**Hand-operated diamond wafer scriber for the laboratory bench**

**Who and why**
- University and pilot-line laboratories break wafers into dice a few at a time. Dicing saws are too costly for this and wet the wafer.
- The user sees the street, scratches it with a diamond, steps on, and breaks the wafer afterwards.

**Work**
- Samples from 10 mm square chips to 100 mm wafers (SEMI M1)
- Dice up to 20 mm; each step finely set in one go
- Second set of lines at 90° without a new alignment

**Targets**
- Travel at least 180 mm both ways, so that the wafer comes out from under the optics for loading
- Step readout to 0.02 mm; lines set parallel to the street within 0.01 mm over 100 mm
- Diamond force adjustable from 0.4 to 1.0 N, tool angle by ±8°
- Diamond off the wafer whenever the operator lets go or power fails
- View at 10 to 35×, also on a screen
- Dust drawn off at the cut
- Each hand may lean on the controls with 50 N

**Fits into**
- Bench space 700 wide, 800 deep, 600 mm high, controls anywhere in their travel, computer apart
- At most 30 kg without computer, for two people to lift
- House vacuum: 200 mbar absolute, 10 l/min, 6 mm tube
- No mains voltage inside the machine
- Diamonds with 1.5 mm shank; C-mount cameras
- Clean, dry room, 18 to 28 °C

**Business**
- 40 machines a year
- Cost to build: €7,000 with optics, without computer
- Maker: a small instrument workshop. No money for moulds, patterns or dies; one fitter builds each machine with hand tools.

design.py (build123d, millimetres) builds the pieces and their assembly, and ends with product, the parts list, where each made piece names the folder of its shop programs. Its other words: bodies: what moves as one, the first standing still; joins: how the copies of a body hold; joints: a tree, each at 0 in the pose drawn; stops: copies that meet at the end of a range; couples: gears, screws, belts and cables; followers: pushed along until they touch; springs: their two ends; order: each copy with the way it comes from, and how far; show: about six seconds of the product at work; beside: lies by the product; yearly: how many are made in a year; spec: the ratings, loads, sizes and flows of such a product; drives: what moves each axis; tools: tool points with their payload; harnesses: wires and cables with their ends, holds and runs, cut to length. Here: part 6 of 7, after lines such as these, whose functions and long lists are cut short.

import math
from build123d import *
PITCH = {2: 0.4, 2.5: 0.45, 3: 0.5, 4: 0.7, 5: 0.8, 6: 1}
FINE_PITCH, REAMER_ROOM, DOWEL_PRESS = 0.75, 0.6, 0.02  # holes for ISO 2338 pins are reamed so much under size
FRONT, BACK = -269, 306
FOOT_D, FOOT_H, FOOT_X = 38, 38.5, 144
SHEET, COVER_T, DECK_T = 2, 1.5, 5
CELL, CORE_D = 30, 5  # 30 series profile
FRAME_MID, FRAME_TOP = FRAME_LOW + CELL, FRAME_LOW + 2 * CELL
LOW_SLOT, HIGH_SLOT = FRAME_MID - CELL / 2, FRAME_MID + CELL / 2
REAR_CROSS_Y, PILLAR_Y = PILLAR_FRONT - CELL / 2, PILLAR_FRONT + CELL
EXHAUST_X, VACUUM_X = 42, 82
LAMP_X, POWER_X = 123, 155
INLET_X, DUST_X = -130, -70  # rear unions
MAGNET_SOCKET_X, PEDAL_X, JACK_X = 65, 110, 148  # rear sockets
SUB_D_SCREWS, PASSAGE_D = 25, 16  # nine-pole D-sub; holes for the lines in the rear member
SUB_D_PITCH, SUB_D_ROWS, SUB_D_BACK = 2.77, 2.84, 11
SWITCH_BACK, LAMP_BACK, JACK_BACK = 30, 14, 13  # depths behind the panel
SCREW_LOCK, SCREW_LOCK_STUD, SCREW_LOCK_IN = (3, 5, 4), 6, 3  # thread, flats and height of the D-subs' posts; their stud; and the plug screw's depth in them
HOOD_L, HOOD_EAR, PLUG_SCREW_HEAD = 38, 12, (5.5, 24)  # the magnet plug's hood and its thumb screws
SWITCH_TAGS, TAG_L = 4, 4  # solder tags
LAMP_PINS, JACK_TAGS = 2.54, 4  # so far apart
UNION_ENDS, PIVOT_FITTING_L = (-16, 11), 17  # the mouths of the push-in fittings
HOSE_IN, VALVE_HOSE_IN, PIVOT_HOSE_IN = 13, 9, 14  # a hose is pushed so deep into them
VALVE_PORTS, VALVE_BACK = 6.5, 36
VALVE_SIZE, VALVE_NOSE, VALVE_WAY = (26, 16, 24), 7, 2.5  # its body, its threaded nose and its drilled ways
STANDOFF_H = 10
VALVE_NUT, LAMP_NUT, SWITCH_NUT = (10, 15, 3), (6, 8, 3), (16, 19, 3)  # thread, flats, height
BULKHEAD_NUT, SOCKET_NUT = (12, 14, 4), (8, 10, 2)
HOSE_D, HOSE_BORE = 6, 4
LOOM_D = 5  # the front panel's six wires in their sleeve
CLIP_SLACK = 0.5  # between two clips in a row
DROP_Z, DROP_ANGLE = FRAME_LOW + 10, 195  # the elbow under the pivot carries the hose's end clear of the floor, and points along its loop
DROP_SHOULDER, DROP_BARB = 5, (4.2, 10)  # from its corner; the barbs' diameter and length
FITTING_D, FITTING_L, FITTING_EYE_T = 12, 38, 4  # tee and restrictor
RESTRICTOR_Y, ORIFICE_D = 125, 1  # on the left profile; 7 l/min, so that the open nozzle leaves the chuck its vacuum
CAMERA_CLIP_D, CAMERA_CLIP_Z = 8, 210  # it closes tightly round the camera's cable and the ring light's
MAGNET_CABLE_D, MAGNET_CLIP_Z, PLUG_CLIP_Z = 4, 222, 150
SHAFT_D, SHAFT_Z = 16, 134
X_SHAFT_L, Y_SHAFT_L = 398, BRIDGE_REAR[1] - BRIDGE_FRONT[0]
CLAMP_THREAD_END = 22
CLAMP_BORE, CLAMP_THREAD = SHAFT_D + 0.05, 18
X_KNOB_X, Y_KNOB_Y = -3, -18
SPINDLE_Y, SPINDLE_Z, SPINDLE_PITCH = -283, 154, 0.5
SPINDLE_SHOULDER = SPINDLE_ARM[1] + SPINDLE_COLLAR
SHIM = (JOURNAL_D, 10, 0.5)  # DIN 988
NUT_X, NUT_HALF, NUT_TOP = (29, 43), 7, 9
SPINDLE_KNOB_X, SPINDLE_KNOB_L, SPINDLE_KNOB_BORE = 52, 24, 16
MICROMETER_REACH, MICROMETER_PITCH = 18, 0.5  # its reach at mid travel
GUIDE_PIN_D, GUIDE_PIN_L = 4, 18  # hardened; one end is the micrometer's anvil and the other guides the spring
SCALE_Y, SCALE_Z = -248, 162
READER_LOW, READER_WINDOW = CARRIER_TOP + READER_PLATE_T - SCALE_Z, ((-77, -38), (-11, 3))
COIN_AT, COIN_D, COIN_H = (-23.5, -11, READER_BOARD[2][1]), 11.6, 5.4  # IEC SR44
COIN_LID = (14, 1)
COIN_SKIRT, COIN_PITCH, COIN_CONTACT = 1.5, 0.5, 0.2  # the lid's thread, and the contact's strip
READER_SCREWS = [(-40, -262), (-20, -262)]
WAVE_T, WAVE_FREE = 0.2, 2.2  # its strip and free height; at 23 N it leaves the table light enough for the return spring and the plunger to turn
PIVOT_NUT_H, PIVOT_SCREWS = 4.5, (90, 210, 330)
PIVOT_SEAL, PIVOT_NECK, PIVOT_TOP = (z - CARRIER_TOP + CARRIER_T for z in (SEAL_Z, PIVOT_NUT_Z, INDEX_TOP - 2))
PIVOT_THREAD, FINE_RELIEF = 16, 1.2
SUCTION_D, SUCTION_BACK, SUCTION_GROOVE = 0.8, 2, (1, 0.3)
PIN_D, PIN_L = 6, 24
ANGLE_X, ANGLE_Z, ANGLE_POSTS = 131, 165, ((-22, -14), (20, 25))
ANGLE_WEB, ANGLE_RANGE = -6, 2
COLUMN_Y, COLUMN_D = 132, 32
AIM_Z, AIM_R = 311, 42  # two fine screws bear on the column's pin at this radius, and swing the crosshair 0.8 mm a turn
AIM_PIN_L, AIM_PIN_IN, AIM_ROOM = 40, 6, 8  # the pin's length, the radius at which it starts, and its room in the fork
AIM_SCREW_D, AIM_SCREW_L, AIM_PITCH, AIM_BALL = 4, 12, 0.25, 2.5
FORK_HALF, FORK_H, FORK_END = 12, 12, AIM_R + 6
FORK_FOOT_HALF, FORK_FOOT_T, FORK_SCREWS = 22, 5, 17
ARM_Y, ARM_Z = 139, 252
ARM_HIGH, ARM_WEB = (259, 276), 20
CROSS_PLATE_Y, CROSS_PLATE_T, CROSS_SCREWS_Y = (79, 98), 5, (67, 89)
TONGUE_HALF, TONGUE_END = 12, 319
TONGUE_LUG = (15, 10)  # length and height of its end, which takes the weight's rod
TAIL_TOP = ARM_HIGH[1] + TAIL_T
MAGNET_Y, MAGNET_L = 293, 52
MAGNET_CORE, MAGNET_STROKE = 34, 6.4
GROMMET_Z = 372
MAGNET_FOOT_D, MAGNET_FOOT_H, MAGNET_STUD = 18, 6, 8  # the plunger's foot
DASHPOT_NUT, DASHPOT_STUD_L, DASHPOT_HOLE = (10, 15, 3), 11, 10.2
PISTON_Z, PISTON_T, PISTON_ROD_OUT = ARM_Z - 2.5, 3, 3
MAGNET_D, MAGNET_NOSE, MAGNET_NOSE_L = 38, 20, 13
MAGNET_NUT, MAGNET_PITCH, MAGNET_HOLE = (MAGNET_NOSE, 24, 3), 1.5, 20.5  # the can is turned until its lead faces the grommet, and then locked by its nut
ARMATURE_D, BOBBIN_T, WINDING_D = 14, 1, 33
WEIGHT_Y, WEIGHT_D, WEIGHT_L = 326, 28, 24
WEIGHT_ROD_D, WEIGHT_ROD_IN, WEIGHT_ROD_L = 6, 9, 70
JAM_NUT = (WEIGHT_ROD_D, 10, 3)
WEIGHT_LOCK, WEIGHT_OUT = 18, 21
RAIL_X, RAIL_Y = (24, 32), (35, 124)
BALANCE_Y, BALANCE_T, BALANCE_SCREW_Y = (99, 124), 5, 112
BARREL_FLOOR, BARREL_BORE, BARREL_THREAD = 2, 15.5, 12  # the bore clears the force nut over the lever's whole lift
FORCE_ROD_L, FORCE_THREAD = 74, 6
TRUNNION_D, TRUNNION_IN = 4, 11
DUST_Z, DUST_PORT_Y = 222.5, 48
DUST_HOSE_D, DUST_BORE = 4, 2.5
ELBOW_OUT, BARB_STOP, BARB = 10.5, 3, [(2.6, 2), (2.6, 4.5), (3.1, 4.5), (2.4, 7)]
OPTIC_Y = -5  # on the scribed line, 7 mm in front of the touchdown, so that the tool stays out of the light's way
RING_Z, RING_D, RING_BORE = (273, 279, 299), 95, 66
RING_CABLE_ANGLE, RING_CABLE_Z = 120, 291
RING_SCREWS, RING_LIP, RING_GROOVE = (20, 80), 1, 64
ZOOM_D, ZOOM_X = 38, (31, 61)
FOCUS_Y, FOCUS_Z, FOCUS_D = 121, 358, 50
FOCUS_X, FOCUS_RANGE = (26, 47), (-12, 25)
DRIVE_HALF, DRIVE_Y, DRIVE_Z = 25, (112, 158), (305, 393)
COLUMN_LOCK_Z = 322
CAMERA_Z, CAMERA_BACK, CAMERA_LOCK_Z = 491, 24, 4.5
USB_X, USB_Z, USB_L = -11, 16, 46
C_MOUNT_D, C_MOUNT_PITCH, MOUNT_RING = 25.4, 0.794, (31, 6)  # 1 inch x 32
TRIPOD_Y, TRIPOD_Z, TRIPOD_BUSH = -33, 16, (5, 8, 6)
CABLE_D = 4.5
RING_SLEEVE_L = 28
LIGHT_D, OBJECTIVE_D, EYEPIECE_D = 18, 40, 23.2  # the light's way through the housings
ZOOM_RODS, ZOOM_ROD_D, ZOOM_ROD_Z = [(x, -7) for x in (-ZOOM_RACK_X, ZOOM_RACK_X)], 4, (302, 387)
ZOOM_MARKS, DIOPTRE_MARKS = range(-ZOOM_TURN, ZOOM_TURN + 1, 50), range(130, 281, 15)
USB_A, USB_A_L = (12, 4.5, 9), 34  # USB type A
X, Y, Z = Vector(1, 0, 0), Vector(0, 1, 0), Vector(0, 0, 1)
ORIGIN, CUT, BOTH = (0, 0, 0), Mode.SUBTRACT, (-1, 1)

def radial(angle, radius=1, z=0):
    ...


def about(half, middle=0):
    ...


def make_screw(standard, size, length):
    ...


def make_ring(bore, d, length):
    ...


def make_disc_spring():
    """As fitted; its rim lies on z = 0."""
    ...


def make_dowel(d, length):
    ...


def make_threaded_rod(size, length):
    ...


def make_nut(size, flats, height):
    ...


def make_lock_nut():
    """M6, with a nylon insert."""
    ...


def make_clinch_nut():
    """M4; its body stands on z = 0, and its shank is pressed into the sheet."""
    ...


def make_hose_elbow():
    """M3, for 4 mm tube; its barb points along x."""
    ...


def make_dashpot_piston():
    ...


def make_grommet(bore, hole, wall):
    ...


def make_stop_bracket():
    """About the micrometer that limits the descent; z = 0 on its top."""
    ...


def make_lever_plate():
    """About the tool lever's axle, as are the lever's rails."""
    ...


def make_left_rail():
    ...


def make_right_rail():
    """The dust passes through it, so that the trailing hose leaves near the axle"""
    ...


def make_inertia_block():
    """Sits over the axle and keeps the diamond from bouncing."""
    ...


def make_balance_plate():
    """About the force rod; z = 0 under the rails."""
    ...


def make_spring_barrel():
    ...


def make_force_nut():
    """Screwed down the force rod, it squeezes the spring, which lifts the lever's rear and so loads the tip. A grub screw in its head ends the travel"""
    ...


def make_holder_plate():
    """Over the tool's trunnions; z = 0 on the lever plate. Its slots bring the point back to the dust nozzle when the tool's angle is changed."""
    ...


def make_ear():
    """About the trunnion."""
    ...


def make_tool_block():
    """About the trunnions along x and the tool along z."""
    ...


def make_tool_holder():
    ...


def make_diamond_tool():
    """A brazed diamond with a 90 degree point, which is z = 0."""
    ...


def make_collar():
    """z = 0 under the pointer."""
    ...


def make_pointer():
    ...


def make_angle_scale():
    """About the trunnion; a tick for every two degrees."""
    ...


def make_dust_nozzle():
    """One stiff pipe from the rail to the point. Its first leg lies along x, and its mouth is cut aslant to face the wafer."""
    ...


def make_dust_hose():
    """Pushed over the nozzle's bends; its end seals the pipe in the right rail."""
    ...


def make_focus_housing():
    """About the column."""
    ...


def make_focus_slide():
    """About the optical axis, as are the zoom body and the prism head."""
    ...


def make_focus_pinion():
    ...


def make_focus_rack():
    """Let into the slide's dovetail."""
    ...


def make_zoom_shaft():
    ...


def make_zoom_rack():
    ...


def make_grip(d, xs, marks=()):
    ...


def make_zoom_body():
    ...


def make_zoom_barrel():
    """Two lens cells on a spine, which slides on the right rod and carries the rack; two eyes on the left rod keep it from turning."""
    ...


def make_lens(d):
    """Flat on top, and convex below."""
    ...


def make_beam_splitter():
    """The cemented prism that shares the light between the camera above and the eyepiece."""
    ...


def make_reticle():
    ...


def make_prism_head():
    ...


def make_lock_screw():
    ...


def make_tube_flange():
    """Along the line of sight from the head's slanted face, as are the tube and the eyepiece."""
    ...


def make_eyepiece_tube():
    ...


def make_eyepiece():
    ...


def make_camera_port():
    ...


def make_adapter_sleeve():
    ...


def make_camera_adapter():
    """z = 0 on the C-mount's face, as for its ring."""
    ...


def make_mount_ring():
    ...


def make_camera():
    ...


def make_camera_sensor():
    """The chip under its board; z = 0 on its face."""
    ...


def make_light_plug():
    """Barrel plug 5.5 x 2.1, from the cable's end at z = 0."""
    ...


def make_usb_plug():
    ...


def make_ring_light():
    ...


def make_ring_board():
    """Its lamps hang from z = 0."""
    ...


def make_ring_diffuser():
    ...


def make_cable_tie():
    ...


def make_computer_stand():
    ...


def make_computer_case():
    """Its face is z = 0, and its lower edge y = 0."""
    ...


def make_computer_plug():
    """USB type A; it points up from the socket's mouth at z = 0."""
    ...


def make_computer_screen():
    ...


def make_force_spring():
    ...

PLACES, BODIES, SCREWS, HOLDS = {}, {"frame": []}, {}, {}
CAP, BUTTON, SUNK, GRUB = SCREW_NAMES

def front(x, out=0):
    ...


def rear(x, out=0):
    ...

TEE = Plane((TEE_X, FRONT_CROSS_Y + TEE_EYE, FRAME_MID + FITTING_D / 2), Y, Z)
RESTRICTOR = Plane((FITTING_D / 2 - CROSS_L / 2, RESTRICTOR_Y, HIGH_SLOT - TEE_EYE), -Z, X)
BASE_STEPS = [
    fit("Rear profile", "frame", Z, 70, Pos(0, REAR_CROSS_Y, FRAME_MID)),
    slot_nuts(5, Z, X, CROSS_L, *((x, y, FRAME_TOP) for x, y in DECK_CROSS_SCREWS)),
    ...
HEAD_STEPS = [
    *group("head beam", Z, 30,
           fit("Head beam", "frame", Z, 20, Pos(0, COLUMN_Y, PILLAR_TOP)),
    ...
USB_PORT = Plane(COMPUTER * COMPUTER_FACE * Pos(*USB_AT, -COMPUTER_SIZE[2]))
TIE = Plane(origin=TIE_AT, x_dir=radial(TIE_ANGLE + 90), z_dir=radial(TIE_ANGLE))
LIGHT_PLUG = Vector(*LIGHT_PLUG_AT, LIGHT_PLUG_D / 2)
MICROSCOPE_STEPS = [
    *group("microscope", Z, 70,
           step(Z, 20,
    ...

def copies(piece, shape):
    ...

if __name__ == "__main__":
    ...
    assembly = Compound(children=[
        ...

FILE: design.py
        *copies("Dashpot piston", make_dashpot_piston()),  # Dashpot piston
        *copies("Dashpot nut", make_nut(*DASHPOT_NUT)),  # Dashpot nut
        *copies("Grommet", make_grommet(4, 8, SHEET)),  # Grommet
        *copies("Stop bracket", make_stop_bracket()),  # Stop bracket
        *copies("Lever plate", make_lever_plate()),  # Lever plate
        *copies("Left rail", make_left_rail()),  # Left rail
        *copies("Right rail", make_right_rail()),  # Right rail
        *copies("Inertia block", make_inertia_block()),  # Inertia block
        *copies("Balance plate", make_balance_plate()),  # Balance plate
        *copies("Spring barrel", make_spring_barrel()),  # Spring barrel
        *copies("Force rod", make_threaded_rod(3, FORCE_ROD_L)),  # Force rod
        *copies("Force spring", make_force_spring()),  # Force spring
        *copies("Force nut", make_force_nut()),  # Force nut
        *copies("Holder plate", make_holder_plate()),  # Holder plate
        *copies("Ear", make_ear()),  # Ear
        *copies("Tool block", make_tool_block()),  # Tool block
        *copies("Tool holder", make_tool_holder()),  # Tool holder
        *copies("Diamond tool", make_diamond_tool()),  # Diamond tool
        *copies("Collar", make_collar()),  # Collar
        *copies("Pointer", make_pointer()),  # Pointer
        *copies("Angle scale", make_angle_scale()),  # Angle scale
        *copies("Dust nozzle", make_dust_nozzle()),  # Dust nozzle
        *copies("Dust hose", make_dust_hose()),  # Dust hose
        *copies("Hose elbow", make_hose_elbow()),  # Hose elbow
        *copies("Focus housing", make_focus_housing()),  # Focus housing
        *copies("Focus pinion", make_focus_pinion()),  # Focus pinion
        *copies("Focus grip", make_grip(FOCUS_D, FOCUS_X)),  # Focus grip
        *copies("Focus slide", make_focus_slide()),  # Focus slide
        *copies("Focus rack", make_focus_rack()),  # Focus rack
        *copies("Zoom body", make_zoom_body()),  # Zoom body
        *copies("Objective lens", make_lens(OBJECTIVE_D)),  # Objective lens
        *copies("Zoom barrel", make_zoom_barrel()),  # Zoom barrel
        *copies("Zoom rack", make_zoom_rack()),  # Zoom rack
        *copies("Zoom rod", make_dowel(ZOOM_ROD_D, ZOOM_ROD_Z[1] - ZOOM_ROD_Z[0])),  # Zoom rod
        *copies("Lens", make_lens(LIGHT_D)),  # Lens
        *copies("Beam splitter", make_beam_splitter()),  # Beam splitter
        *copies("Reticle", make_reticle()),  # Reticle
        *copies("Zoom shaft", make_zoom_shaft()),  # Zoom shaft
        *copies("Zoom grip", make_grip(ZOOM_D, ZOOM_X, ZOOM_MARKS)),  # Zoom grip
        *copies("Prism head", make_prism_head()),  # Prism head
        *copies("Lock screw", make_lock_screw()),  # Lock screw
        *copies("Tube flange", make_tube_flange()),  # Tube flange
        *copies("Eyepiece tube", make_eyepiece_tube()),  # Eyepiece tube
        *copies("Eyepiece", make_eyepiece()),  # Eyepiece
        *copies("Eye lens", make_lens(LIGHT_D)),  # Eye lens
        *copies("Camera port", make_camera_port()),  # Camera port
        *copies("Adapter sleeve", make_adapter_sleeve()),  # Adapter sleeve
        *copies("Camera adapter", make_camera_adapter()),  # Camera adapter
        *copies("Mount ring", make_mount_ring()),  # Mount ring
        *copies("Camera", make_camera()),  # Camera
        *copies("Tripod bush", make_ring(*TRIPOD_BUSH)),  # Tripod bush
        *copies("Camera sensor", make_camera_sensor()),  # Camera sensor
        *copies("USB plug", make_usb_plug()),  # USB plug
        *copies("Ring light", make_ring_light()),  # Ring light
        *copies("Ring board", make_ring_board()),  # Ring board
        *copies("Light plug", make_light_plug()),  # Light plug
        *copies("Ring diffuser", make_ring_diffuser()),  # Ring diffuser
        *copies("Cable tie", make_cable_tie()),  # Cable tie
        *copies("Computer stand", make_computer_stand()),  # Computer stand
        *copies("Computer case", make_computer_case()),  # Computer case
        *copies("Computer screen", make_computer_screen()),  # Computer screen
        *copies("Computer plug", make_computer_plug()),  # Computer plug
        *copies("Dowel pin 2x8", make_dowel(2, 8)),  # Dowel pin 2x8
        *copies("Dowel pin 4x12", make_dowel(TRUNNION_D, 12)),  # Dowel pin 4x12
        *copies("Dowel pin 4x18", make_dowel(GUIDE_PIN_D, GUIDE_PIN_L)),  # Dowel pin 4x18
        *copies("Dowel pin 4x24", make_dowel(TRUNNION_D, 24)),  # Dowel pin 4x24
        *copies("Dowel pin 6x24", make_dowel(PIN_D, PIN_L)),  # Dowel pin 6x24
        *copies("Dowel pin 6x40", make_dowel(PIN_D, AIM_PIN_L)),  # Dowel pin 6x40
        *copies("Shim ring", make_ring(*SHIM)),  # Shim ring
        *copies("Disc spring", make_disc_spring()),  # Disc spring
        *copies("Washer M3", make_ring(3.2, 7, 0.5)),  # Washer M3
        *copies("Washer M4", make_ring(4.3, 9, 0.8)),  # Washer M4
        *copies("Washer M5", make_ring(5.3, 10, 1)),  # Washer M5
        *copies("Nut M3", make_nut(3, 5.5, 2.4)),  # Nut M3
        *copies("Nut M4", make_nut(4, 7, 3.2)),  # Nut M4
        *copies("Clinch nut M4", make_clinch_nut()),  # Clinch nut M4
        *copies("Thin nut M6", make_nut(*JAM_NUT)),  # Thin nut M6
        *copies("Lock nut M6", make_lock_nut()),  # Lock nut M6
        *copies("Countersunk screw M2.5x6", make_screw(SUNK, 2.5, 6)),  # Countersunk screw M2.5x6
        *copies("Countersunk screw M3x8", make_screw(SUNK, 3, 8)),  # Countersunk screw M3x8
        *copies("Countersunk screw M3x10", make_screw(SUNK, 3, 10)),  # Countersunk screw M3x10
        *copies("Countersunk screw M4x12", make_screw(SUNK, 4, 12)),  # Countersunk screw M4x12
        *copies("Countersunk screw M5x12", make_screw(SUNK, 5, 12)),  # Countersunk screw M5x12
        *copies("Countersunk screw M6x20", make_screw(SUNK, 6, 20)),  # Countersunk screw M6x20
        *copies("Grub screw M2x5", make_screw(GRUB, 2, 5)),  # Grub screw M2x5
        *copies("Grub screw M3x3", make_screw(GRUB, 3, 3)),  # Grub screw M3x3
        *copies("Grub screw M3x4", make_screw(GRUB, 3, 4)),  # Grub screw M3x4
        *copies("Grub screw M3x6", make_screw(GRUB, 3, 6)),  # Grub screw M3x6
        *copies("Grub screw M3x8", make_screw(GRUB, 3, 8)),  # Grub screw M3x8
        *copies("Grub screw M4x4", make_screw(GRUB, 4, 4)),  # Grub screw M4x4
        *copies("Grub screw M4x12", make_screw(GRUB, 4, 12)),  # Grub screw M4x12
        *copies("Grub screw M5x8", make_screw(GRUB, 5, 8)),  # Grub screw M5x8
        *copies("Grub screw M5x25", make_screw(GRUB, 5, 25)),  # Grub screw M5x25
        *copies("Grub screw M6x6", make_screw(GRUB, 6, 6)),  # Grub screw M6x6
        *copies("Grub screw M6x10", make_screw(GRUB, 6, 10)),  # Grub screw M6x10
        *copies("Cap screw M2x8", make_screw(CAP, 2, 8)),  # Cap screw M2x8
        *copies("Cap screw M2.5x10", make_screw(CAP, 2.5, 10)),  # Cap screw M2.5x10
        *copies("Cap screw M3x8", make_screw(CAP, 3, 8)),  # Cap screw M3x8
        *copies("Cap screw M3x10", make_screw(CAP, 3, 10)),  # Cap screw M3x10
        *copies("Cap screw M3x12", make_screw(CAP, 3, 12)),  # Cap screw M3x12
        *copies("Cap screw M3x16", make_screw(CAP, 3, 16)),  # Cap screw M3x16
        *copies("Cap screw M4x10", make_screw(CAP, 4, 10)),  # Cap screw M4x10
        *copies("Cap screw M4x12", make_screw(CAP, 4, 12)),  # Cap screw M4x12
        *copies("Cap screw M4x16", make_screw(CAP, 4, 16)),  # Cap screw M4x16
        *copies("Cap screw M4x35", make_screw(CAP, 4, 35)),  # Cap screw M4x35
        *copies("Cap screw M5x25", make_screw(CAP, 5, 25)),  # Cap screw M5x25
        *copies("Cap screw M5x30", make_screw(CAP, 5, 30)),  # Cap screw M5x30
        *copies("Cap screw M6x35", make_screw(CAP, 6, 35)),  # Cap screw M6x35
        *copies("Cap screw M6x45", make_screw(CAP, 6, 45)),  # Cap screw M6x45
        *copies("Button screw M2.5x6", make_screw(BUTTON, 2.5, 6)),  # Button screw M2.5x6
        *copies("Button screw M3x6", make_screw(BUTTON, 3, 6)),  # Button screw M3x6
        *copies("Button screw M3x8", make_screw(BUTTON, 3, 8)),  # Button screw M3x8
        *copies("Button screw M3x10", make_screw(BUTTON, 3, 10)),  # Button screw M3x10
        *copies("Button screw M3x12", make_screw(BUTTON, 3, 12)),  # Button screw M3x12
        *copies("Button screw M4x10", make_screw(BUTTON, 4, 10)),  # Button screw M4x10
        *copies("Button screw M5x10", make_screw(BUTTON, 5, 10)),  # Button screw M5x10
        *copies("Button screw M6x12", make_screw(BUTTON, 6, 12)),  # Button screw M6x12
    ])

# ---- Materials, finishes and bought units
ALUMINIUM, PROFILE, SHEET_METAL = "aluminium 6061-T6", "aluminium 6063-T6", "aluminium 5052-H32"
STAINLESS, STAINLESS_PLATE, BRASS, BRONZE, SPRING_WIRE = "stainless steel 303", "stainless steel 304", "brass C360", "bronze CuSn12", "stainless steel 304"
ANODISED, BLACK, BRIGHT, IVORY = "anodised aluminium", "black anodised", "stainless steel", "#d6d7cd paint"
VALVE = "toggle valve 3/2 for vacuum, panel thread M10, 6 mm tube"
DUST_FILTER = "in-line vacuum filter, 5 micron, push-in ends for 4 and 6 mm tube"
SWITCH = "panel push button 16 mm, latching, lit green 24 V, 3 A"
MICROMETER = "micrometer head 0-13 mm, 0.01 mm, stem 9.5"
DIGITAL_SCALE = "digital scale unit, 200 mm, 0.01 mm, with button cell"
MAGNET = "tubular pull solenoid 38 x 52, conical pole, 24 V 8 W, 100% duty, 8 N at 7 mm when warm"
DASHPOT = "air dashpot, bore 24, stroke 12, stud M10 x 0.75, adjustable, damps when pulled"
MICROSCOPE = "monocular zoom microscope 8-40x with video port and rack focus drive"
RING_LIGHT = "LED ring light, bore 66, 24 V 4 W"
CAMERA = "USB colour camera 1.3 megapixel, C-mount, 5 V 1 W"
PANEL_PC = "all-in-one computer, 23 inch, 230 V 120 W"


def thread(is_male, d, start, end, pitch):
    """start and end are points, or heights on the z axis."""
    start, end = ([0, 0, spot] if isinstance(spot, (int, float)) else list(spot) for spot in (start, end))
    return {"male": is_male, "d": d, "pitch": pitch or PITCH[d], "from": start, "to": end}


def male(d, start, end, pitch=None):
    return thread(True, d, start, end, pitch)


def female(d, start, end, pitch=None):
    return thread(False, d, start, end, pitch)


def made(folder, material, finish=ANODISED, *threads):
    return {"folder": folder, "material": material, "finish": finish, **({"threads": list(threads)} if threads else {})}


def bought(name, material, finish, grams, *threads):
    return {"bought": name, "material": material, "finish": finish, "grams": grams, **({"threads": list(threads)} if threads else {})}


def slot_nut(size):
    return bought(f"T-slot nut for profile, slot 6, M{size}, slide-in, steel", "mild steel", "zinc steel", 6.4, female(size, 0.9, -5))


def nylon_clip(d, grams):
    return {**bought(f"nylon P-clip {d:g} mm, 10 wide, M4, black", "PA6", "black plastic", grams), "flexible": True}


def panel_nut(size, flats, height, pitch):
    grams = round(0.0085 * height * (0.866 * flats ** 2 - 0.785 * size ** 2), 1)
    return bought(f"panel nut M{size} x {pitch}", "brass", "nickel", grams, female(size, 0, height, pitch))


def sub_d(kind):
    return bought(f"D-sub panel connector, 9 poles, {kind}, tapped M3", "mild steel", "nickel", 9,
                  *(female(3, (x, 0, -SHEET), (x, 0, -SHEET - 4)) for x in about(SUB_D_SCREWS / 2)))


def shaft(length):
    return bought(f"precision shaft 16 h6 x {length}, hardened and ground", "hardened shaft steel", "ground steel", round(1.578 * length))


PIECES = {
    "Side profile": made("side_profile", PROFILE),
    "Front profile": made("front_profile", PROFILE),
    "Rear profile": made("rear_profile", PROFILE),
    "Pillar": made("pillar", PROFILE),
    "Floor": made("floor", SHEET_METAL),
    "Deck": made("deck", ALUMINIUM),
    "Side cover": made("side_cover", SHEET_METAL),
    "Front panel": made("front_panel", SHEET_METAL, BLACK),
    "Vacuum panel": made("vacuum_panel", SHEET_METAL, BLACK),
    "Socket panel": made("socket_panel", SHEET_METAL, BLACK),
    "Driver board": made("driver_board", "FR4", "green plastic"),
    "Terminal block": bought("terminal block, 2 poles, pcb 5.08 mm, 2.5 mm2, 300 V, 10 A", "PA6", "green plastic", 1.8),
    "Sleeve grommet": bought("rubber sleeve grommet, hole 16, bore 10, wall 30", "rubber", "black rubber", 5),
    "Hole plug": bought("rubber push-in plug for an 8 mm hole", "rubber", "black rubber", 0.4),
    "Cable clip": nylon_clip(HOSE_D, 0.65),
    "Small cable clip": nylon_clip(DUST_HOSE_D, 0.55),
    "Loom clip": nylon_clip(LOOM_D, 0.6),
    "Large cable clip": nylon_clip(CAMERA_CLIP_D, 0.7),
    "Slot cover": bought("cover strip for slot 6, cut to length", "PP", "black plastic", 1.5),
    "Foot": bought(f"ribbed instrument foot {FOOT_D} x {FOOT_H}, stud M6", "PA6", "black plastic", 45, male(6, FOOT_H, FOOT_H + 10)),
    "Slot nut M3": slot_nut(3),
    "Slot nut M4": slot_nut(4),
    "Slot nut M5": slot_nut(5),
    "Slot nut M6": slot_nut(6),
    "Standoff": bought("brass board pillar M3 x 10, tapped through", "brass", "nickel", 1.7, female(3, 0, STANDOFF_H)),
    "Toggle valve": bought(VALVE, "brass", "nickel", 43, male(VALVE_NUT[0], -SHEET, VALVE_NOSE, 0.75)),
    "Toggle lever": bought(VALVE, "brass", "chrome", 2),

    "Valve stem": bought(VALVE, STAINLESS, BRIGHT, 1.4),
    "Valve poppet": bought(VALVE, "rubber NBR", "black rubber", 0.1),
    "Valve seal": bought(VALVE, "rubber NBR", "black rubber", 0.01),
    "Exhaust valve spring": bought(VALVE, SPRING_WIRE, BRIGHT, 0.1),
    "Vacuum valve spring": bought(VALVE, SPRING_WIRE, BRIGHT, 0.1),
    "Valve nut": panel_nut(*VALVE_NUT, 0.75),
    "Lamp": bought("LED indicator 24 V 0.3 W, chrome bezel M6, solder pins", "brass", "chrome", 3, male(6, -10, 0, 0.5)),
    "Lamp nut": panel_nut(*LAMP_NUT, 0.5),
    "Power switch": bought(SWITCH, STAINLESS, "stainless steel", 16, male(16, -16, 0, 1)),
    "Power button": bought(SWITCH, "PC", "#58d6a0 plastic", 1),
    "Switch nut": panel_nut(*SWITCH_NUT, 1),
    "Bulkhead union": bought("push-in bulkhead union M12, 6 mm tube", "brass", "nickel", 18, male(12, -16, 0, 1)),
    "Bulkhead nut": panel_nut(*BULKHEAD_NUT, 1),
    "Hose tee": bought("push-in tee, 6 mm tube, with fixing eye", "PBT-GF30", "black plastic", 7),
    "Restrictor": bought(f"push-in restrictor, orifice {ORIFICE_D}, 6 mm tube, with fixing eye", "PBT-GF30", "black plastic", 6),
    "Dust filter": bought(DUST_FILTER, "PC", "clear", 9),
    "Filter thimble": bought(DUST_FILTER, "HDPE", "white plastic", 0.6),
    "Filter holder": bought("snap holder for a 16 mm in-line filter, M4", "PA6", "black plastic", 2.5),
    "Supply socket": {"bought": "JACK 5.5x2.1"},
    "Socket nut": panel_nut(*SOCKET_NUT, 1),
    "Magnet socket": sub_d("male"),
    "Pedal socket": sub_d("female"),
    "Screw lock": bought("D-sub screw lock, M3 stud, tapped M3", "brass", "nickel", 0.9, male(3, -SCREW_LOCK_STUD, 0), female(3, SCREW_LOCK[2], SCREW_LOCK[2] - SCREW_LOCK_IN - 0.5)),
    "Magnet plug": bought("D-sub cable connector, 9 poles, female, solder cups, with hood and cable clamp", "ABS", "dark grey plastic", 14),
    "Plug screw": bought("thumb screw M3 for a D-sub hood", "brass", "nickel", 5, male(3, SCREW_LOCK[2] - SCREW_LOCK_IN - HOOD_EAR, 0)),
    "Left support": made("left_support", ALUMINIUM, BLACK),
    "Right support": made("right_support", ALUMINIUM, BLACK),
    "Rear support": made("rear_support", ALUMINIUM),
    "X shaft": shaft(X_SHAFT_L),
    "Y shaft": shaft(Y_SHAFT_L),
    "Ball bush": bought("linear ball bush 16 x 28 x 37, standard, 774 N", "bearing steel", "blackened steel", 69),
    "Long ball bush": bought("linear ball bush 16 x 28 x 70, long, 1230 N", "bearing steel", "blackened steel", 145),
    "Front bridge": made("front_bridge", ALUMINIUM),
    "Rear bridge": made("rear_bridge", ALUMINIUM),
    "Rear housing": made("rear_housing", ALUMINIUM),
    "Circlip": {**bought("bore circlip DIN 472 28 x 1.2, groove 29.4 x 1.3", "spring steel", "blackened steel", 1.8), "flexible": True},
    "X plate": made("x_plate", ALUMINIUM),
    "X housing": made("x_housing", ALUMINIUM),
    "Y housing": made("y_housing", ALUMINIUM),
    "Carrier": made("carrier", ALUMINIUM),
    "Handle bar": made("handle_bar", ALUMINIUM),
    "Upright": made("upright", ALUMINIUM),
    "Handle": made("handle", ALUMINIUM),
    "Knob": made("knob", ALUMINIUM),
    "Clamp screw": made("clamp_screw", BRASS, "nickel", male(6, 0, CLAMP_THREAD)),
    "X clamp block": made("x_clamp_block", ALUMINIUM, ANODISED, female(6, (X_KNOB_X, -SHAFT_D / 2, 0), (X_KNOB_X, -CLAMP_THREAD_END, 0))),
    "Nut bracket": made("nut_bracket", BRONZE, "nickel", female(6, (NUT_X[0], 0, 0), (NUT_X[1], 0, 0), SPINDLE_PITCH)),
    "Drag plug": made("drag_plug", "acetal (POM)", "white plastic"),
    "Drag spring": made("drag_spring", SPRING_WIRE, BRIGHT),
    "Spindle arm": made("spindle_arm", ALUMINIUM),
    "Spindle bush": made("spindle_bush", BRONZE, "bronze"),
    "Spindle collar": made("spindle_collar", STAINLESS, BRIGHT),
    "X spindle": made("x_spindle", STAINLESS, BRIGHT, male(6, SPINDLE_SHOULDER, SPINDLE_KNOB_X, SPINDLE_PITCH)),
    "Shim ring": bought("shim ring DIN 988 5 x 10 x 0.5", "spring steel", "steel", 0.23),
    "Disc spring": {**bought("disc spring DIN 2093 C 10, 10 x 5.2 x 0.25, 0.55 high when free", "spring steel", "blackened steel", 0.11), "flexible": True},
    "Spindle knob": made("spindle_knob", ALUMINIUM, BLACK),
    "Y clamp block": made("y_clamp_block", ALUMINIUM, ANODISED, female(6, (-SHAFT_D / 2, Y_KNOB_Y, 0), (-CLAMP_THREAD_END, Y_KNOB_Y, 0))),
    "Glide pad": made("glide_pad", "acetal (POM)", "white plastic"),
    "Micrometer plate": made("micrometer_plate", STAINLESS, BRIGHT),
    "Y lug": made("y_lug", ALUMINIUM),
    "Return spring": made("return_spring", SPRING_WIRE, BRIGHT),
    "Micrometer sleeve": bought(MICROMETER, "steel C45", "satin chrome", 14, female(5, -24, 0, MICROMETER_PITCH)),
    "Micrometer thimble": bought(MICROMETER, "steel C45", "satin chrome", 20, male(5, -32, 0, MICROMETER_PITCH)),
    "Scale beam": bought(DIGITAL_SCALE, "stainless steel 420", "stainless steel", 190),
    "Scale strip": bought(DIGITAL_SCALE, "FR4", "#454b4e plastic", 8),
    "Scale reader": bought(DIGITAL_SCALE, "ABS", "#3a4048 plastic", 55, *(female(3, (x, y - SCALE_Y, READER_LOW), (x, y - SCALE_Y, READER_LOW + 6)) for x, y in READER_SCREWS),
                           female(COIN_LID[0], *(Vector(COIN_AT) + Z * (COIN_H + z) for z in (-COIN_SKIRT, 0.5)), COIN_PITCH)),
    "Scale display": bought(DIGITAL_SCALE, "glass", "#8fa39c plastic", 2),
    "Display contact": bought(DIGITAL_SCALE, "silicone", "black rubber", 0.2),
    "Scale keypad": bought(DIGITAL_SCALE, "TPU", "#b4cdd2 plastic", 0.5),
    "Scale board": bought(DIGITAL_SCALE, "FR4", "green plastic", 2.8),
    "Scale cell": bought(DIGITAL_SCALE, "mild steel", "nickel", 2.2),
    "Cell contact": {**bought(DIGITAL_SCALE, "phosphor bronze", "nickel", 0.02), "flexible": True},
    "Cell lid": bought(DIGITAL_SCALE, "ABS", "#3a4048 plastic", 0.2, male(COIN_LID[0], -COIN_SKIRT, 0.5, COIN_PITCH)),
    "Scale clamp": made("scale_clamp", ALUMINIUM, BLACK),
    "Reader plate": made("reader_plate", ALUMINIUM),
    "Hollow pivot": made("hollow_pivot", STAINLESS, BRIGHT, male(PIVOT_THREAD, PIVOT_NECK + FINE_RELIEF, PIVOT_TOP, FINE_PITCH)),
    "Pivot bush": made("pivot_bush", BRONZE, "bronze"),
    "Thrust washer": made("thrust_washer", "PTFE", "white plastic"),
    "Pivot nut": made("pivot_nut", BRASS, "brass", female(PIVOT_THREAD, 0, PIVOT_NUT_H, FINE_PITCH)),
    "Wave washer": {**bought(f"wave spring washer 20 x 28 x {WAVE_T}, three waves, {WAVE_FREE} high when free, 19 N/mm", SPRING_WIRE, BRIGHT, 0.46), "flexible": True},
    "Pivot seal": {"bought": "ORING 17x1.5", "material": "rubber NBR"},
    "Push-in fitting": bought("push-in pneumatic fitting M5, 6 mm tube, round body, 10 bar and vacuum", "brass", "nickel", 8, male(5, -4, 0)),
    "Drop tube": bought("rigid polyamide pneumatic tube 6 x 4, blue, cut to length", "PA6", "#1446b4 plastic", 1.6),
    "Drop elbow": bought("barbed L connector for tube of 4 mm bore, blue", "acetal (POM)", "#1446b4 plastic", 0.5),
    "Angle disc": made("angle_disc", ALUMINIUM),
    "Angle lug": made("angle_lug", ALUMINIUM),
    "Angle bracket": made("angle_bracket", ALUMINIUM),
    "Index plate": made("index_plate", ALUMINIUM),
    "Centring ring": made("centring_ring", BRONZE, "bronze"),
    "Index band": made("index_band", ALUMINIUM),
    "Stop block": made("stop_block", ALUMINIUM),
    "Plunger block": made("plunger_block", ALUMINIUM),
    "Index plunger": made("index_plunger", STAINLESS, BRIGHT),
    "Plunger spring": made("plunger_spring", SPRING_WIRE, BRIGHT),
    "Chuck": made("chuck", ALUMINIUM, "#6a6653 paint"),
    "Wafer": bought("silicon wafer 76.2 mm, one half", "silicon", "#46566b paint", 2),
    "Head beam": made("head_beam", ALUMINIUM),
    "Column": made("column", ALUMINIUM),
    "Aiming fork": made("aiming_fork", BRASS, "brass", *(female(AIM_SCREW_D, (side * AIM_ROOM / 2, AIM_R, 0), (side * FORK_HALF, AIM_R, 0), AIM_PITCH) for side in BOTH)),
    "Aiming screw": bought("fine adjustment screw M4 x 0.25 x 12, hardened ball tip, hexagon socket", STAINLESS, BRIGHT, 1, male(AIM_SCREW_D, AIM_BALL / 2, AIM_SCREW_L, AIM_PITCH)),
    "Left arm": made("left_arm", ALUMINIUM),
    "Right arm": made("right_arm", ALUMINIUM),
    "Arm axle": made("arm_axle", STAINLESS, BRIGHT),
    "Lever axle": made("lever_axle", STAINLESS, BRIGHT),
    "Arm spacer": made("arm_spacer", STAINLESS, BRIGHT),
    "Bearing tube": made("bearing_tube", STAINLESS, BRIGHT),
    "Bearing sleeve": made("bearing_sleeve", STAINLESS, BRIGHT),
    "Lever spacer": made("lever_spacer", STAINLESS, BRIGHT),
    "Arm wave spring": {**bought("wave spring washer for an 11 mm bearing, 8.4 x 10.8 x 0.15, 1.1 high when free, 40 N/mm", SPRING_WIRE, BRIGHT, 0.05), "flexible": True},
    "Lever wave spring": {**bought("crest-to-crest wave spring, shaft 5, bore 8, 2.8 high when free, 13 N/mm", SPRING_WIRE, BRIGHT, 0.08), "flexible": True},
    "Bearing inner ring": {"bought": "BEARING 685"},
    "Bearing outer ring": {"bought": "BEARING 685"},
    "Cross plate": made("cross_plate", ALUMINIUM, ANODISED, female(BARREL_THREAD, 0, CROSS_PLATE_T, FINE_PITCH)),
    "Tail plate": made("tail_plate", ALUMINIUM, ANODISED, female(WEIGHT_ROD_D, *((0, TONGUE_END - MAGNET_Y - depth, TONGUE_LUG[1] / 2) for depth in (0, WEIGHT_ROD_IN)))),
    "Micrometer bush": made("micrometer_bush", BRASS, "brass"),
    "Weight rod": {"bought": f"ROD M{WEIGHT_ROD_D}x{WEIGHT_ROD_L}"},
    "Counterweight": made("counterweight", STAINLESS, BRIGHT, female(WEIGHT_ROD_D, 0, WEIGHT_L / 2)),
    "Magnet housing": made("magnet_housing", ALUMINIUM),
    "Magnet front cover": made("magnet_front_cover", SHEET_METAL),
    "Magnet rear cover": made("magnet_rear_cover", SHEET_METAL),
    "Magnet lid": made("magnet_lid", ALUMINIUM),
    "Magnet shelf": made("magnet_shelf", ALUMINIUM),
    "Magnet case": bought(MAGNET, "mild steel", "zinc steel", 131, male(MAGNET_NOSE, -MAGNET_NOSE_L, 0, MAGNET_PITCH)),
    "Magnet nut": panel_nut(*MAGNET_NUT, MAGNET_PITCH),
    "Magnet bobbin": bought(MAGNET, "PBT-GF30", "white plastic", 5),
    "Magnet winding": bought(MAGNET, "copper", "copper", 135),
    "Magnet pole": bought(MAGNET, "mild steel", "zinc steel", 47),
    "Magnet plunger": bought(MAGNET, "mild steel", "steel", 82, female(5, 0, MAGNET_STUD + 2)),
    "Plunger foot": made("plunger_foot", BRASS, "brass", male(5, FINE_RELIEF, MAGNET_STUD)),
    "Lifting spring": made("lifting_spring", SPRING_WIRE, BRIGHT),
    "Lowering spring": made("lifting_spring", SPRING_WIRE, BRIGHT),
    "Dashpot case": bought(DASHPOT, ALUMINIUM, BLACK, 12, male(DASHPOT_NUT[0], -DASHPOT_STUD_L, 0, FINE_PITCH)),
    "Dashpot piston": bought(DASHPOT, STAINLESS, BRIGHT, 12, male(3, ARM_HIGH[1] - PISTON_Z, TAIL_TOP + PISTON_ROD_OUT - PISTON_Z)),
    "Dashpot nut": panel_nut(*DASHPOT_NUT, FINE_PITCH),
    "Grommet": bought("rubber grommet, hole 8, cable 4", "rubber", "black rubber", 0.5),
    "Stop bracket": made("stop_bracket", ALUMINIUM),
    "Lever plate": made("lever_plate", ALUMINIUM),
    "Left rail": made("left_rail", ALUMINIUM),
    "Right rail": made("right_rail", ALUMINIUM),
    "Inertia block": made("inertia_block", STAINLESS, BRIGHT),
    "Balance plate": made("balance_plate", STAINLESS_PLATE, BRIGHT, female(3, 0, -BALANCE_T)),
    "Spring barrel": made("spring_barrel", ALUMINIUM, ANODISED, male(BARREL_THREAD, -CROSS_PLATE_T, -FINE_RELIEF, FINE_PITCH)),
    "Force rod": {"bought": f"ROD M3x{FORCE_ROD_L}"},
    "Force spring": made("force_spring", SPRING_WIRE, BRIGHT),
    "Force nut": made("force_nut", ALUMINIUM, ANODISED, female(3, -2, FORCE_THREAD)),
    "Holder plate": made("holder_plate", ALUMINIUM),
    "Ear": made("ear", ALUMINIUM),
    "Tool block": made("tool_block", ALUMINIUM),
    "Tool holder": made("tool_holder", STAINLESS, BRIGHT),
    "Diamond tool": bought("scribing diamond, shank 1.5 x 20", "stainless steel 420", BRIGHT, 0.3),
    "Collar": made("collar", STAINLESS, BRIGHT),
    "Pointer": made("pointer", SHEET_METAL),
    "Angle scale": made("angle_scale", SHEET_METAL),
    "Dust nozzle": made("dust_nozzle", "brass C260", "brass"),
    "Dust hose": {**bought("polyurethane tube 4 x 2.5", "TPU", "#1f6fd0 plastic", 0.5), "tube": DUST_HOSE_D},
    "Hose elbow": bought("barbed elbow M3, long, 4 mm tube", "brass", "nickel", 2.6, male(3, -2.5, 0)),
    "Focus housing": bought(MICROSCOPE, "aluminium A380", IVORY, 330, female(6, (0, COLUMN_D / 2, COLUMN_LOCK_Z), (0, DRIVE_Y[1] - COLUMN_Y, COLUMN_LOCK_Z)),
                            *(female(4, *((x, DRIVE_Y[1] - COLUMN_Y - depth, AIM_Z) for depth in (9, 0))) for x in about(FORK_SCREWS))),
    "Focus pinion": bought(MICROSCOPE, ALUMINIUM, IVORY, 110),
    "Focus grip": bought(MICROSCOPE, "ABS", "black plastic", 12),
    "Focus slide": bought(MICROSCOPE, "aluminium A380", IVORY, 290),
    "Focus rack": bought(MICROSCOPE, "brass", "brass", 10),
    "Zoom body": bought(MICROSCOPE, "aluminium A380", IVORY, 640),
    "Zoom barrel": bought(MICROSCOPE, ALUMINIUM, BLACK, 26),
    "Zoom rack": bought(MICROSCOPE, "brass", "brass", 8),
    "Zoom rod": bought(MICROSCOPE, "stainless steel 420", "ground steel", 8),
    "Lens": bought(MICROSCOPE, "glass", "clear", 2),
    "Beam splitter": bought(MICROSCOPE, "glass", "clear", 42),
    "Reticle": bought(MICROSCOPE, "glass", "clear", 1),
    "Objective lens": bought(MICROSCOPE, "glass", "clear", 9),
    "Zoom shaft": bought(MICROSCOPE, ALUMINIUM, IVORY, 80),
    "Zoom grip": bought(MICROSCOPE, "ABS", "black plastic", 13),
    "Prism head": bought(MICROSCOPE, "aluminium A380", IVORY, 338),
    "Lock screw": bought(MICROSCOPE, "brass", "nickel", 4),
    "Tube flange": bought(MICROSCOPE, "brass", "chrome", 45),
    "Eyepiece tube": bought(MICROSCOPE, ALUMINIUM, IVORY, 110),
    "Eyepiece": bought(MICROSCOPE, ALUMINIUM, "black plastic", 85),
    "Eye lens": bought(MICROSCOPE, "glass", "clear", 2),
    "Camera port": bought(MICROSCOPE, ALUMINIUM, IVORY, 26),
    "Adapter sleeve": bought(MICROSCOPE, ALUMINIUM, BLACK, 13),
    "Camera adapter": bought(MICROSCOPE, ALUMINIUM, IVORY, 60),
    "Mount ring": bought(MICROSCOPE, ALUMINIUM, "satin chrome", 10, male(C_MOUNT_D, 0, 4, C_MOUNT_PITCH)),
    "Camera": bought(CAMERA, "ABS", "#24272a plastic", 41, female(C_MOUNT_D, 0, 5, C_MOUNT_PITCH)),
    "Tripod bush": bought(CAMERA, "brass", "nickel", 1.5),
    "Camera sensor": bought(CAMERA, "FR4", "green plastic", 3),
    "USB plug": bought("USB mini-B plug, moulded on its cable", "PVC", "black plastic", 5),
    "Ring light": bought(RING_LIGHT, ALUMINIUM, BLACK, 160, *(female(4, radial(angle, RING_BORE / 2, RING_CABLE_Z), radial(angle, RING_D / 2, RING_CABLE_Z)) for angle in RING_SCREWS)),
    "Ring diffuser": bought(RING_LIGHT, "acrylic", "white plastic", 4),
    "Ring board": bought(RING_LIGHT, "FR4", "white plastic", 10),
    "Light plug": bought("barrel plug 5.5 x 2.1, moulded on its cable", "PVC", "black plastic", 5),
    "Cable tie": {**bought("cable tie 100 x 3, cut short", "PA6", "black plastic", 0.2), "flexible": True},
    "Computer stand": bought(PANEL_PC, "ABS", "#2c303a plastic", 1500),
    "Computer case": bought(PANEL_PC, "ABS", "black plastic", 4700),
    "Computer screen": bought(PANEL_PC, "glass", "#56616e plastic", 800),
    "Computer plug": bought("USB type A plug, moulded on its cable", "PVC", "black plastic", 6),
    "Dowel pin 2x8": {"bought": "ISO2338 2x8"},
    "Dowel pin 4x12": {"bought": "ISO2338 4x12"},
    "Dowel pin 4x18": bought("hardened dowel pin ISO 8734, 4 x 18", "bearing steel", "ground steel", 1.8),
    "Dowel pin 4x24": {"bought": "ISO2338 4x24"},
    "Dowel pin 6x24": {"bought": "ISO2338 6x24", "finish": BRIGHT},
    "Dowel pin 6x40": bought("hardened dowel pin ISO 8734, 6 x 40", "bearing steel", "ground steel", 8.8),
    "Washer M3": {"bought": "ISO7089 M3"},
    "Washer M4": {"bought": "ISO7089 M4"},
    "Washer M5": {"bought": "ISO7089 M5"},
    "Nut M3": {"bought": "ISO4032 M3"},
    "Nut M4": {"bought": "ISO4032 M4"},
    "Clinch nut M4": {"bought": "CLINCH M4"},
    "Thin nut M6": {"bought": "ISO4035 M6"},
    "Lock nut M6": {"bought": "ISO7040 M6"},
}


def joint(name, kind, on, moves, point, axis, span=None, **more):
    return {"name": name, "type": kind, "on": on, "moves": moves, "at": list(point), "axis": list(axis), **({"range": list(span)} if span else {}), **more}


def screw_joint(name, on, moves, point, axis, pitch, travel, **more):
    """travel is in mm along the axis."""
    return joint(name, "screw", on, moves, point, axis, [round(360 * mm / pitch) for mm in travel], pitch=pitch, **more)


def stop(name, value, *between):
    return {"joint": name, "at": value, "between": list(between)}


def spring(copy, first, second, start, way, sizes):
    return {"copy": copy, "from": [first, list(start)], "to": [second, list(Vector(start) + way * sizes[-1])]}


def valve_flow(name, x, on, off):
    """From the valve's outlet to its pump port."""
    pump, outlet = ([x + side * VALVE_PORTS, FRONT + VALVE_SIZE[2], HIGH_SLOT] for side in BOTH)
    return {"of": "vacuum", "bar": -0.8, "in": outlet, "out": pump, "open": {name: on}, "shut": {name: off}, "bore": SUCTION_D}


ARM_SWING = math.degrees(math.atan(MAGNET_STROKE / (MAGNET_Y - ARM_Y)))
ANGLE_TRAVEL = ANGLE_X * math.tan(math.radians(ANGLE_RANGE))
CLAMP_FREE, CLAMP_TRAVEL, WEIGHT_TRAVEL = -180, (SHAFT_D / 2 - CLAMP_THREAD_END - 1, 0), (TONGUE_END + JAM_NUT[2] - WEIGHT_Y, WEIGHT_OUT)
DUST_OUTLET = Vector(RAIL_X[1] + ELBOW_OUT, DUST_PORT_Y + 6, DUST_Z)


# ---- Wiring and hoses
def line_end(copy, by, point, out, **more):
    return {"on": copy, "by": by, "at": list(point), "out": list(out), **more}


def terminal_end(reference, panel):
    """Ferrules in a screw terminal of the driver board, one wire to a pole; they go in once their panel is on the frame."""
    return {"board": "Driver board-1", "ref": reference, "after": panel}


def solder_end(copy, seat, back, tags):
    """Wires soldered to the tags (x, y) that end so far behind a panel's face; each joint is covered with shrink tube."""
    face = Plane(seat).offset(-back)
    pins = {name: face.from_local_coords(tag) for name, tag in tags.items()}
    return line_end(copy, "solder", sum(pins.values(), Vector()) / len(pins), -face.z_dir, pins={name: list(pin) for name, pin in pins.items()})


def sub_d_end(copy, x, first):
    """Cups 1 and 5 of a nine-pole D-sub; first is the side of cup 1, which differs between male and female."""
    return solder_end(copy, rear(x), SUB_D_BACK + TAG_L, {pin: (side * 2 * SUB_D_PITCH, SUB_D_ROWS / 2) for pin, side in (("1", first), ("5", -first))})


def valve_end(copy, x, side):
    """The pump's port is on the left (-1), and the outlet on the right."""
    return line_end(copy, "fitting", (x + side * VALVE_PORTS, FRONT + VALVE_BACK - VALVE_HOSE_IN, HIGH_SLOT), Y)


def union_end(copy, x, side):
    """The inner (-1) or outer end of a union in the rear panel."""
    return line_end(copy, "fitting", (x, BACK + UNION_ENDS[side > 0] - side * HOSE_IN, FRAME_MID), Y * side)


def inline_end(copy, middle, out, length=FITTING_L):
    return line_end(copy, "fitting", middle + out * (length / 2 - HOSE_IN), out)


def passage(x, way):
    """The way of a line through a grommet of the rear member."""
    return [(x, y, FRAME_MID) for y in about(CELL / 2, REAR_CROSS_Y)[::way]]


def run(*via, **more):
    """Ends and holds in turn; a number is the free length to the next one, and the points are where the fitter leads the line."""
    return {"via": [list(some) if isinstance(some, (tuple, Vector)) else some for some in via], **more}


def harness(name, after, ends, *runs, **lines):
    holds = {some: HOLDS[some] for way in runs for some in way["via"] if isinstance(some, str) and some not in ends}
    return {"name": name, "after": after, "ends": ends, "holds": holds, "runs": list(runs), **lines}


def hose(name, after, start, end, *via, size=(HOSE_D, HOSE_BORE)):
    return harness(name, after, {"start": start, "end": end}, run("start", *via, "end"),
                   cables=[{"kind": "PU hose {}x{} blue".format(*size), "d": size[0], "from": "start", "to": "end"}])


def socket_pair(name, reference, socket, x, length, *wires):
    """A twisted pair, soldered to a rear socket on the bench, and led through its grommet to the driver board."""
    return harness(name, socket["on"], {"socket": socket, reference: terminal_end(reference, "@socket panel")},
                   run("socket", length, *passage(x, -1), reference, cover="twisted"), wires=list(wires))


def straight(*holds):
    """Holds in a row, with the line drawn straight between them."""
    spans = [(round(math.dist(HOLDS[last]["at"], HOLDS[hold]["at"]) + CLIP_SLACK, 1), hold) for last, hold in zip(holds, holds[1:])]
    return [holds[0], *(some for span in spans for some in span)]


HOLDS["tie"] = {"at": list(TIE.origin), "along": list(TIE.z_dir)}  # a free branch: the tie hangs on the two cables alone
RING_CABLE = radial(RING_CABLE_ANGLE, RING_D / 2 + RING_SLEEVE_L, RING_CABLE_Z) + Y * OPTIC_Y
SUPPLY_AMPS, MAGNET_AMPS, LAMP_AMPS, PEDAL_AMPS, RING_AMPS, CAMERA_AMPS = 0.4, 0.34, 0.012, 0.006, 0.17, 0.2

# Supplies; brick, pump, pedal and dimmer stand apart and are left out, so their lines end at a connector, as the computer's mains does at its inlet.
#   24 V DC, 1 A from the brick: supply socket (centre plus) -> J1 -> 0.75 A resettable fuse and polarity diode -> J2 -> power switch -> J2 -> driver board.
#   The switch's light, 24 V 12 mA: J3, behind the switch. Timer, 12 V 25 mA: the board's regulator. No mains enters the machine, so it has no earth wire.
#   Pedal (a closing contact, 12 V 6 mA): pins 1 and 5 of the pedal socket -> J4 -> timer, which lowers the tool after 0.1 to 1.2 s and lifts it at once.
#   Magnet, 24 V 0.34 A: the board's transistor and flyback diode -> J5 -> pins 1 and 5 of the magnet socket -> plug -> two-core cable behind the pillar.
#   Scribing lamp, 24 V 12 mA: J6, from the same transistor.
#   Ring light, 24 V 0.17 A: its own cable and plug to the dimmer. Camera, 5 V 0.2 A: USB cable to the computer. Scale: its own cell.
#   Vacuum: inlet union -> tee -> vacuum valve -> hollow pivot -> chuck; tee -> exhaust valve -> restrictor -> dust union -> filter -> right rail -> nozzle.
HARNESSES = [
    # Soldered to the front panel on the bench; the three pairs are cut so that each falls at its own terminal
    harness("Front panel loom", "Switch nut-1",
            {"switch": solder_end("Power switch-1", front(POWER_X), SWITCH_BACK + TAG_L, {tag: radial(45 + 90 * k, SWITCH_TAGS) for k, tag in enumerate(("A", "NO", "C", "K"))}),
             "lamp": solder_end("Lamp-1", front(LAMP_X), LAMP_BACK + TAG_L, {"A": (-LAMP_PINS / 2, 0), "K": (LAMP_PINS / 2, 0)}),
             **{reference: terminal_end(reference, "@front panel") for reference in ("J2", "J3", "J6")}},
            run("switch", 66, (150, -203, 76), "loom clip 1", cover="twisted"),
            run("lamp", 100, (132, -208, 70), "loom clip 1", cover="twisted"),
            run(*straight("loom clip 1", "loom clip 2", "loom clip 3"), cover="sleeve"),
            run("loom clip 3", 85, (152, 118, 58), "J3", cover="twisted"),
            run("loom clip 3", 100, (135, 113, 56), "J2", cover="twisted"),
            run("loom clip 3", 120, (120, 108, 55), "J6", cover="twisted"),
            wires=[["STANDBY", "J2.1", "switch.C", "0.5 mm2 brown", SUPPLY_AMPS], ["+24V", "J2.2", "switch.NO", "0.5 mm2 red", SUPPLY_AMPS],
                   ["+24V", "J3.1", "switch.A", "0.25 mm2 red", LAMP_AMPS], ["GND", "J3.2", "switch.K", "0.25 mm2 black", LAMP_AMPS],
                   ["+24V", "J6.1", "lamp.A", "0.25 mm2 red", LAMP_AMPS], ["COIL", "J6.2", "lamp.K", "0.25 mm2 violet", LAMP_AMPS]]),
    socket_pair("Supply pair", "J1", solder_end("Supply socket-1", rear(JACK_X), JACK_BACK, {"pin": (JACK_TAGS / 2, 0), "sleeve": (-JACK_TAGS / 2, 0)}), JACK_X, 90,
                ["VIN", "socket.pin", "J1.1", "0.5 mm2 orange", SUPPLY_AMPS], ["GND", "socket.sleeve", "J1.2", "0.5 mm2 black", SUPPLY_AMPS]),
    socket_pair("Pedal pair", "J4", sub_d_end("Pedal socket-1", PEDAL_X, 1), PEDAL_X, 90,
                ["PEDAL", "socket.1", "J4.1", "0.25 mm2 white", PEDAL_AMPS], ["GND", "socket.5", "J4.2", "0.25 mm2 black", PEDAL_AMPS]),
    socket_pair("Magnet pair", "J5", sub_d_end("Magnet socket-1", MAGNET_SOCKET_X, -1), MAGNET_SOCKET_X, 105,
                ["+24V", "socket.1", "J5.1", "0.25 mm2 red", MAGNET_AMPS], ["COIL", "socket.5", "J5.2", "0.25 mm2 violet", MAGNET_AMPS]),
    harness("Magnet cable", "Magnet plug-1",
            {"magnet": line_end("Magnet winding-1", "lead", (0, MAGNET_Y + WINDING_D / 2, GROMMET_Z), Y),
             "plug": line_end("Magnet socket-1", "D-sub 9", (MAGNET_SOCKET_X, BACK + HOOD_L, FRAME_MID), Y, drawn="Magnet plug-1", fitted_in_place=True, keyed="female; the pedal's plug is male")},
            run("magnet", 92, (8, 336, 354), "magnet clip 1", 93, (26, 339, 268), "magnet clip 2", 76, (31, 339, 186), "magnet clip 3", 145, (48, 372, 104), "plug"),
            cables=[{"kind": "2x0.25 cable", "d": MAGNET_CABLE_D, "from": "magnet", "to": "plug",
                     "cores": [["+24V", "1", "1", "brown", MAGNET_AMPS], ["COIL", "2", "5", "white", MAGNET_AMPS]]}]),

    # Both are ready-made, 1.5 m and 1 m long with their plugs. The free span from the tie to the pillar takes up the focus travel, and stays clear of the arm
    harness("Microscope cables", "Light plug-1",
            {"camera": line_end("Camera-1", "mini USB", (USB_X, OPTIC_Y + CAMERA_BACK + USB_L, CAMERA_Z + USB_Z), Y, drawn="USB plug-1"),
             "computer": line_end("Computer case-1", "USB-A", USB_PORT.origin - USB_PORT.z_dir * USB_A_L, -USB_PORT.z_dir, drawn="Computer plug-1"),
             "ring light": line_end("Ring light-1", "lead", RING_CABLE, radial(RING_CABLE_ANGLE)),
             "dimmer plug": line_end("Light plug-1", "mould", LIGHT_PLUG, -X)},
            run("camera", 296, (-20, 105, 487), (-37, 84, 426), (-44, 62, 384), (-49, 50, 346), (-52, 54, 315), "tie"),
            run("ring light", 38, "tie"),
            run("tie", 260, (-61, 125, 288), (-57, 198, 283), (-47, 257, 264), "camera clip"),
            run("camera clip", 860, (-38, 342, 110), (-28, 352, 25), (40, 410, CABLE_D / 2), (300, 375, CABLE_D / 2), (424, 407, 50), (450, 400, 95), "computer"),
            run("camera clip", 640, (-38, 326, 110), (-34, 350, 35), (20, 440, CABLE_D / 2), "dimmer plug"),
            cables=[{"kind": "USB cable black", "d": CABLE_D, "from": "camera", "to": "computer", "amps": CAMERA_AMPS},
                    {"kind": "2x0.34 cable", "d": CABLE_D, "from": "ring light", "to": "dimmer plug",
                     "cores": [["LIGHT+", "1", "1", "brown", RING_AMPS], ["LIGHT-", "2", "2", "white", RING_AMPS]]}]),
    # A hose's length counts from the stop of one fitting to that of the next
    hose("Inlet hose", "@vacuum panel", union_end("Bulkhead union-1", INLET_X, -1), inline_end("Hose tee-1", TEE.origin, -X),
         138, *passage(INLET_X, -1), *straight("inlet clip 4", "inlet clip 3", "inlet clip 2", "inlet clip 1"), 115, (-147, -219, 74)),
    hose("Exhaust valve hose", "@front panel", inline_end("Hose tee-1", TEE.origin, X), valve_end("Toggle valve-1", EXHAUST_X, -1), 150, (6, -204, 81)),
    hose("Vacuum valve hose", "@front panel", inline_end("Hose tee-1", TEE.origin, Y), valve_end("Toggle valve-2", VACUUM_X, -1), 240, (-45, -175, 78), (35, -180, 83)),
    # Its free loop rolls flat over the bare floor as the table moves, and has 45 mm to spare at the farthest corner
    hose("Chuck hose", "@front panel", valve_end("Toggle valve-2", VACUUM_X, 1), line_end("Drop elbow-1", "fitting", radial(DROP_ANGLE, DROP_SHOULDER, DROP_Z), radial(DROP_ANGLE)),
         124, (74, -180, 60), "chuck clip", 335, (-70, -158, 45), (-113, -90, 48), (-70, -23, 50)),
    hose("Restrictor hose", "@front panel", valve_end("Toggle valve-1", EXHAUST_X, 1), inline_end("Restrictor-1", RESTRICTOR.origin, -Y),
         140, (18, -198, 68), *straight("dust clip 1", "dust clip 2"), 112, (-148, -202, 70), *straight("dust clip 3", "dust clip 4"), 134.5),
    hose("Dust union hose", "@vacuum panel", inline_end("Restrictor-1", RESTRICTOR.origin, Y), union_end("Bulkhead union-2", DUST_X, -1), 220, (-117, 192, 78), *passage(DUST_X, 1)),
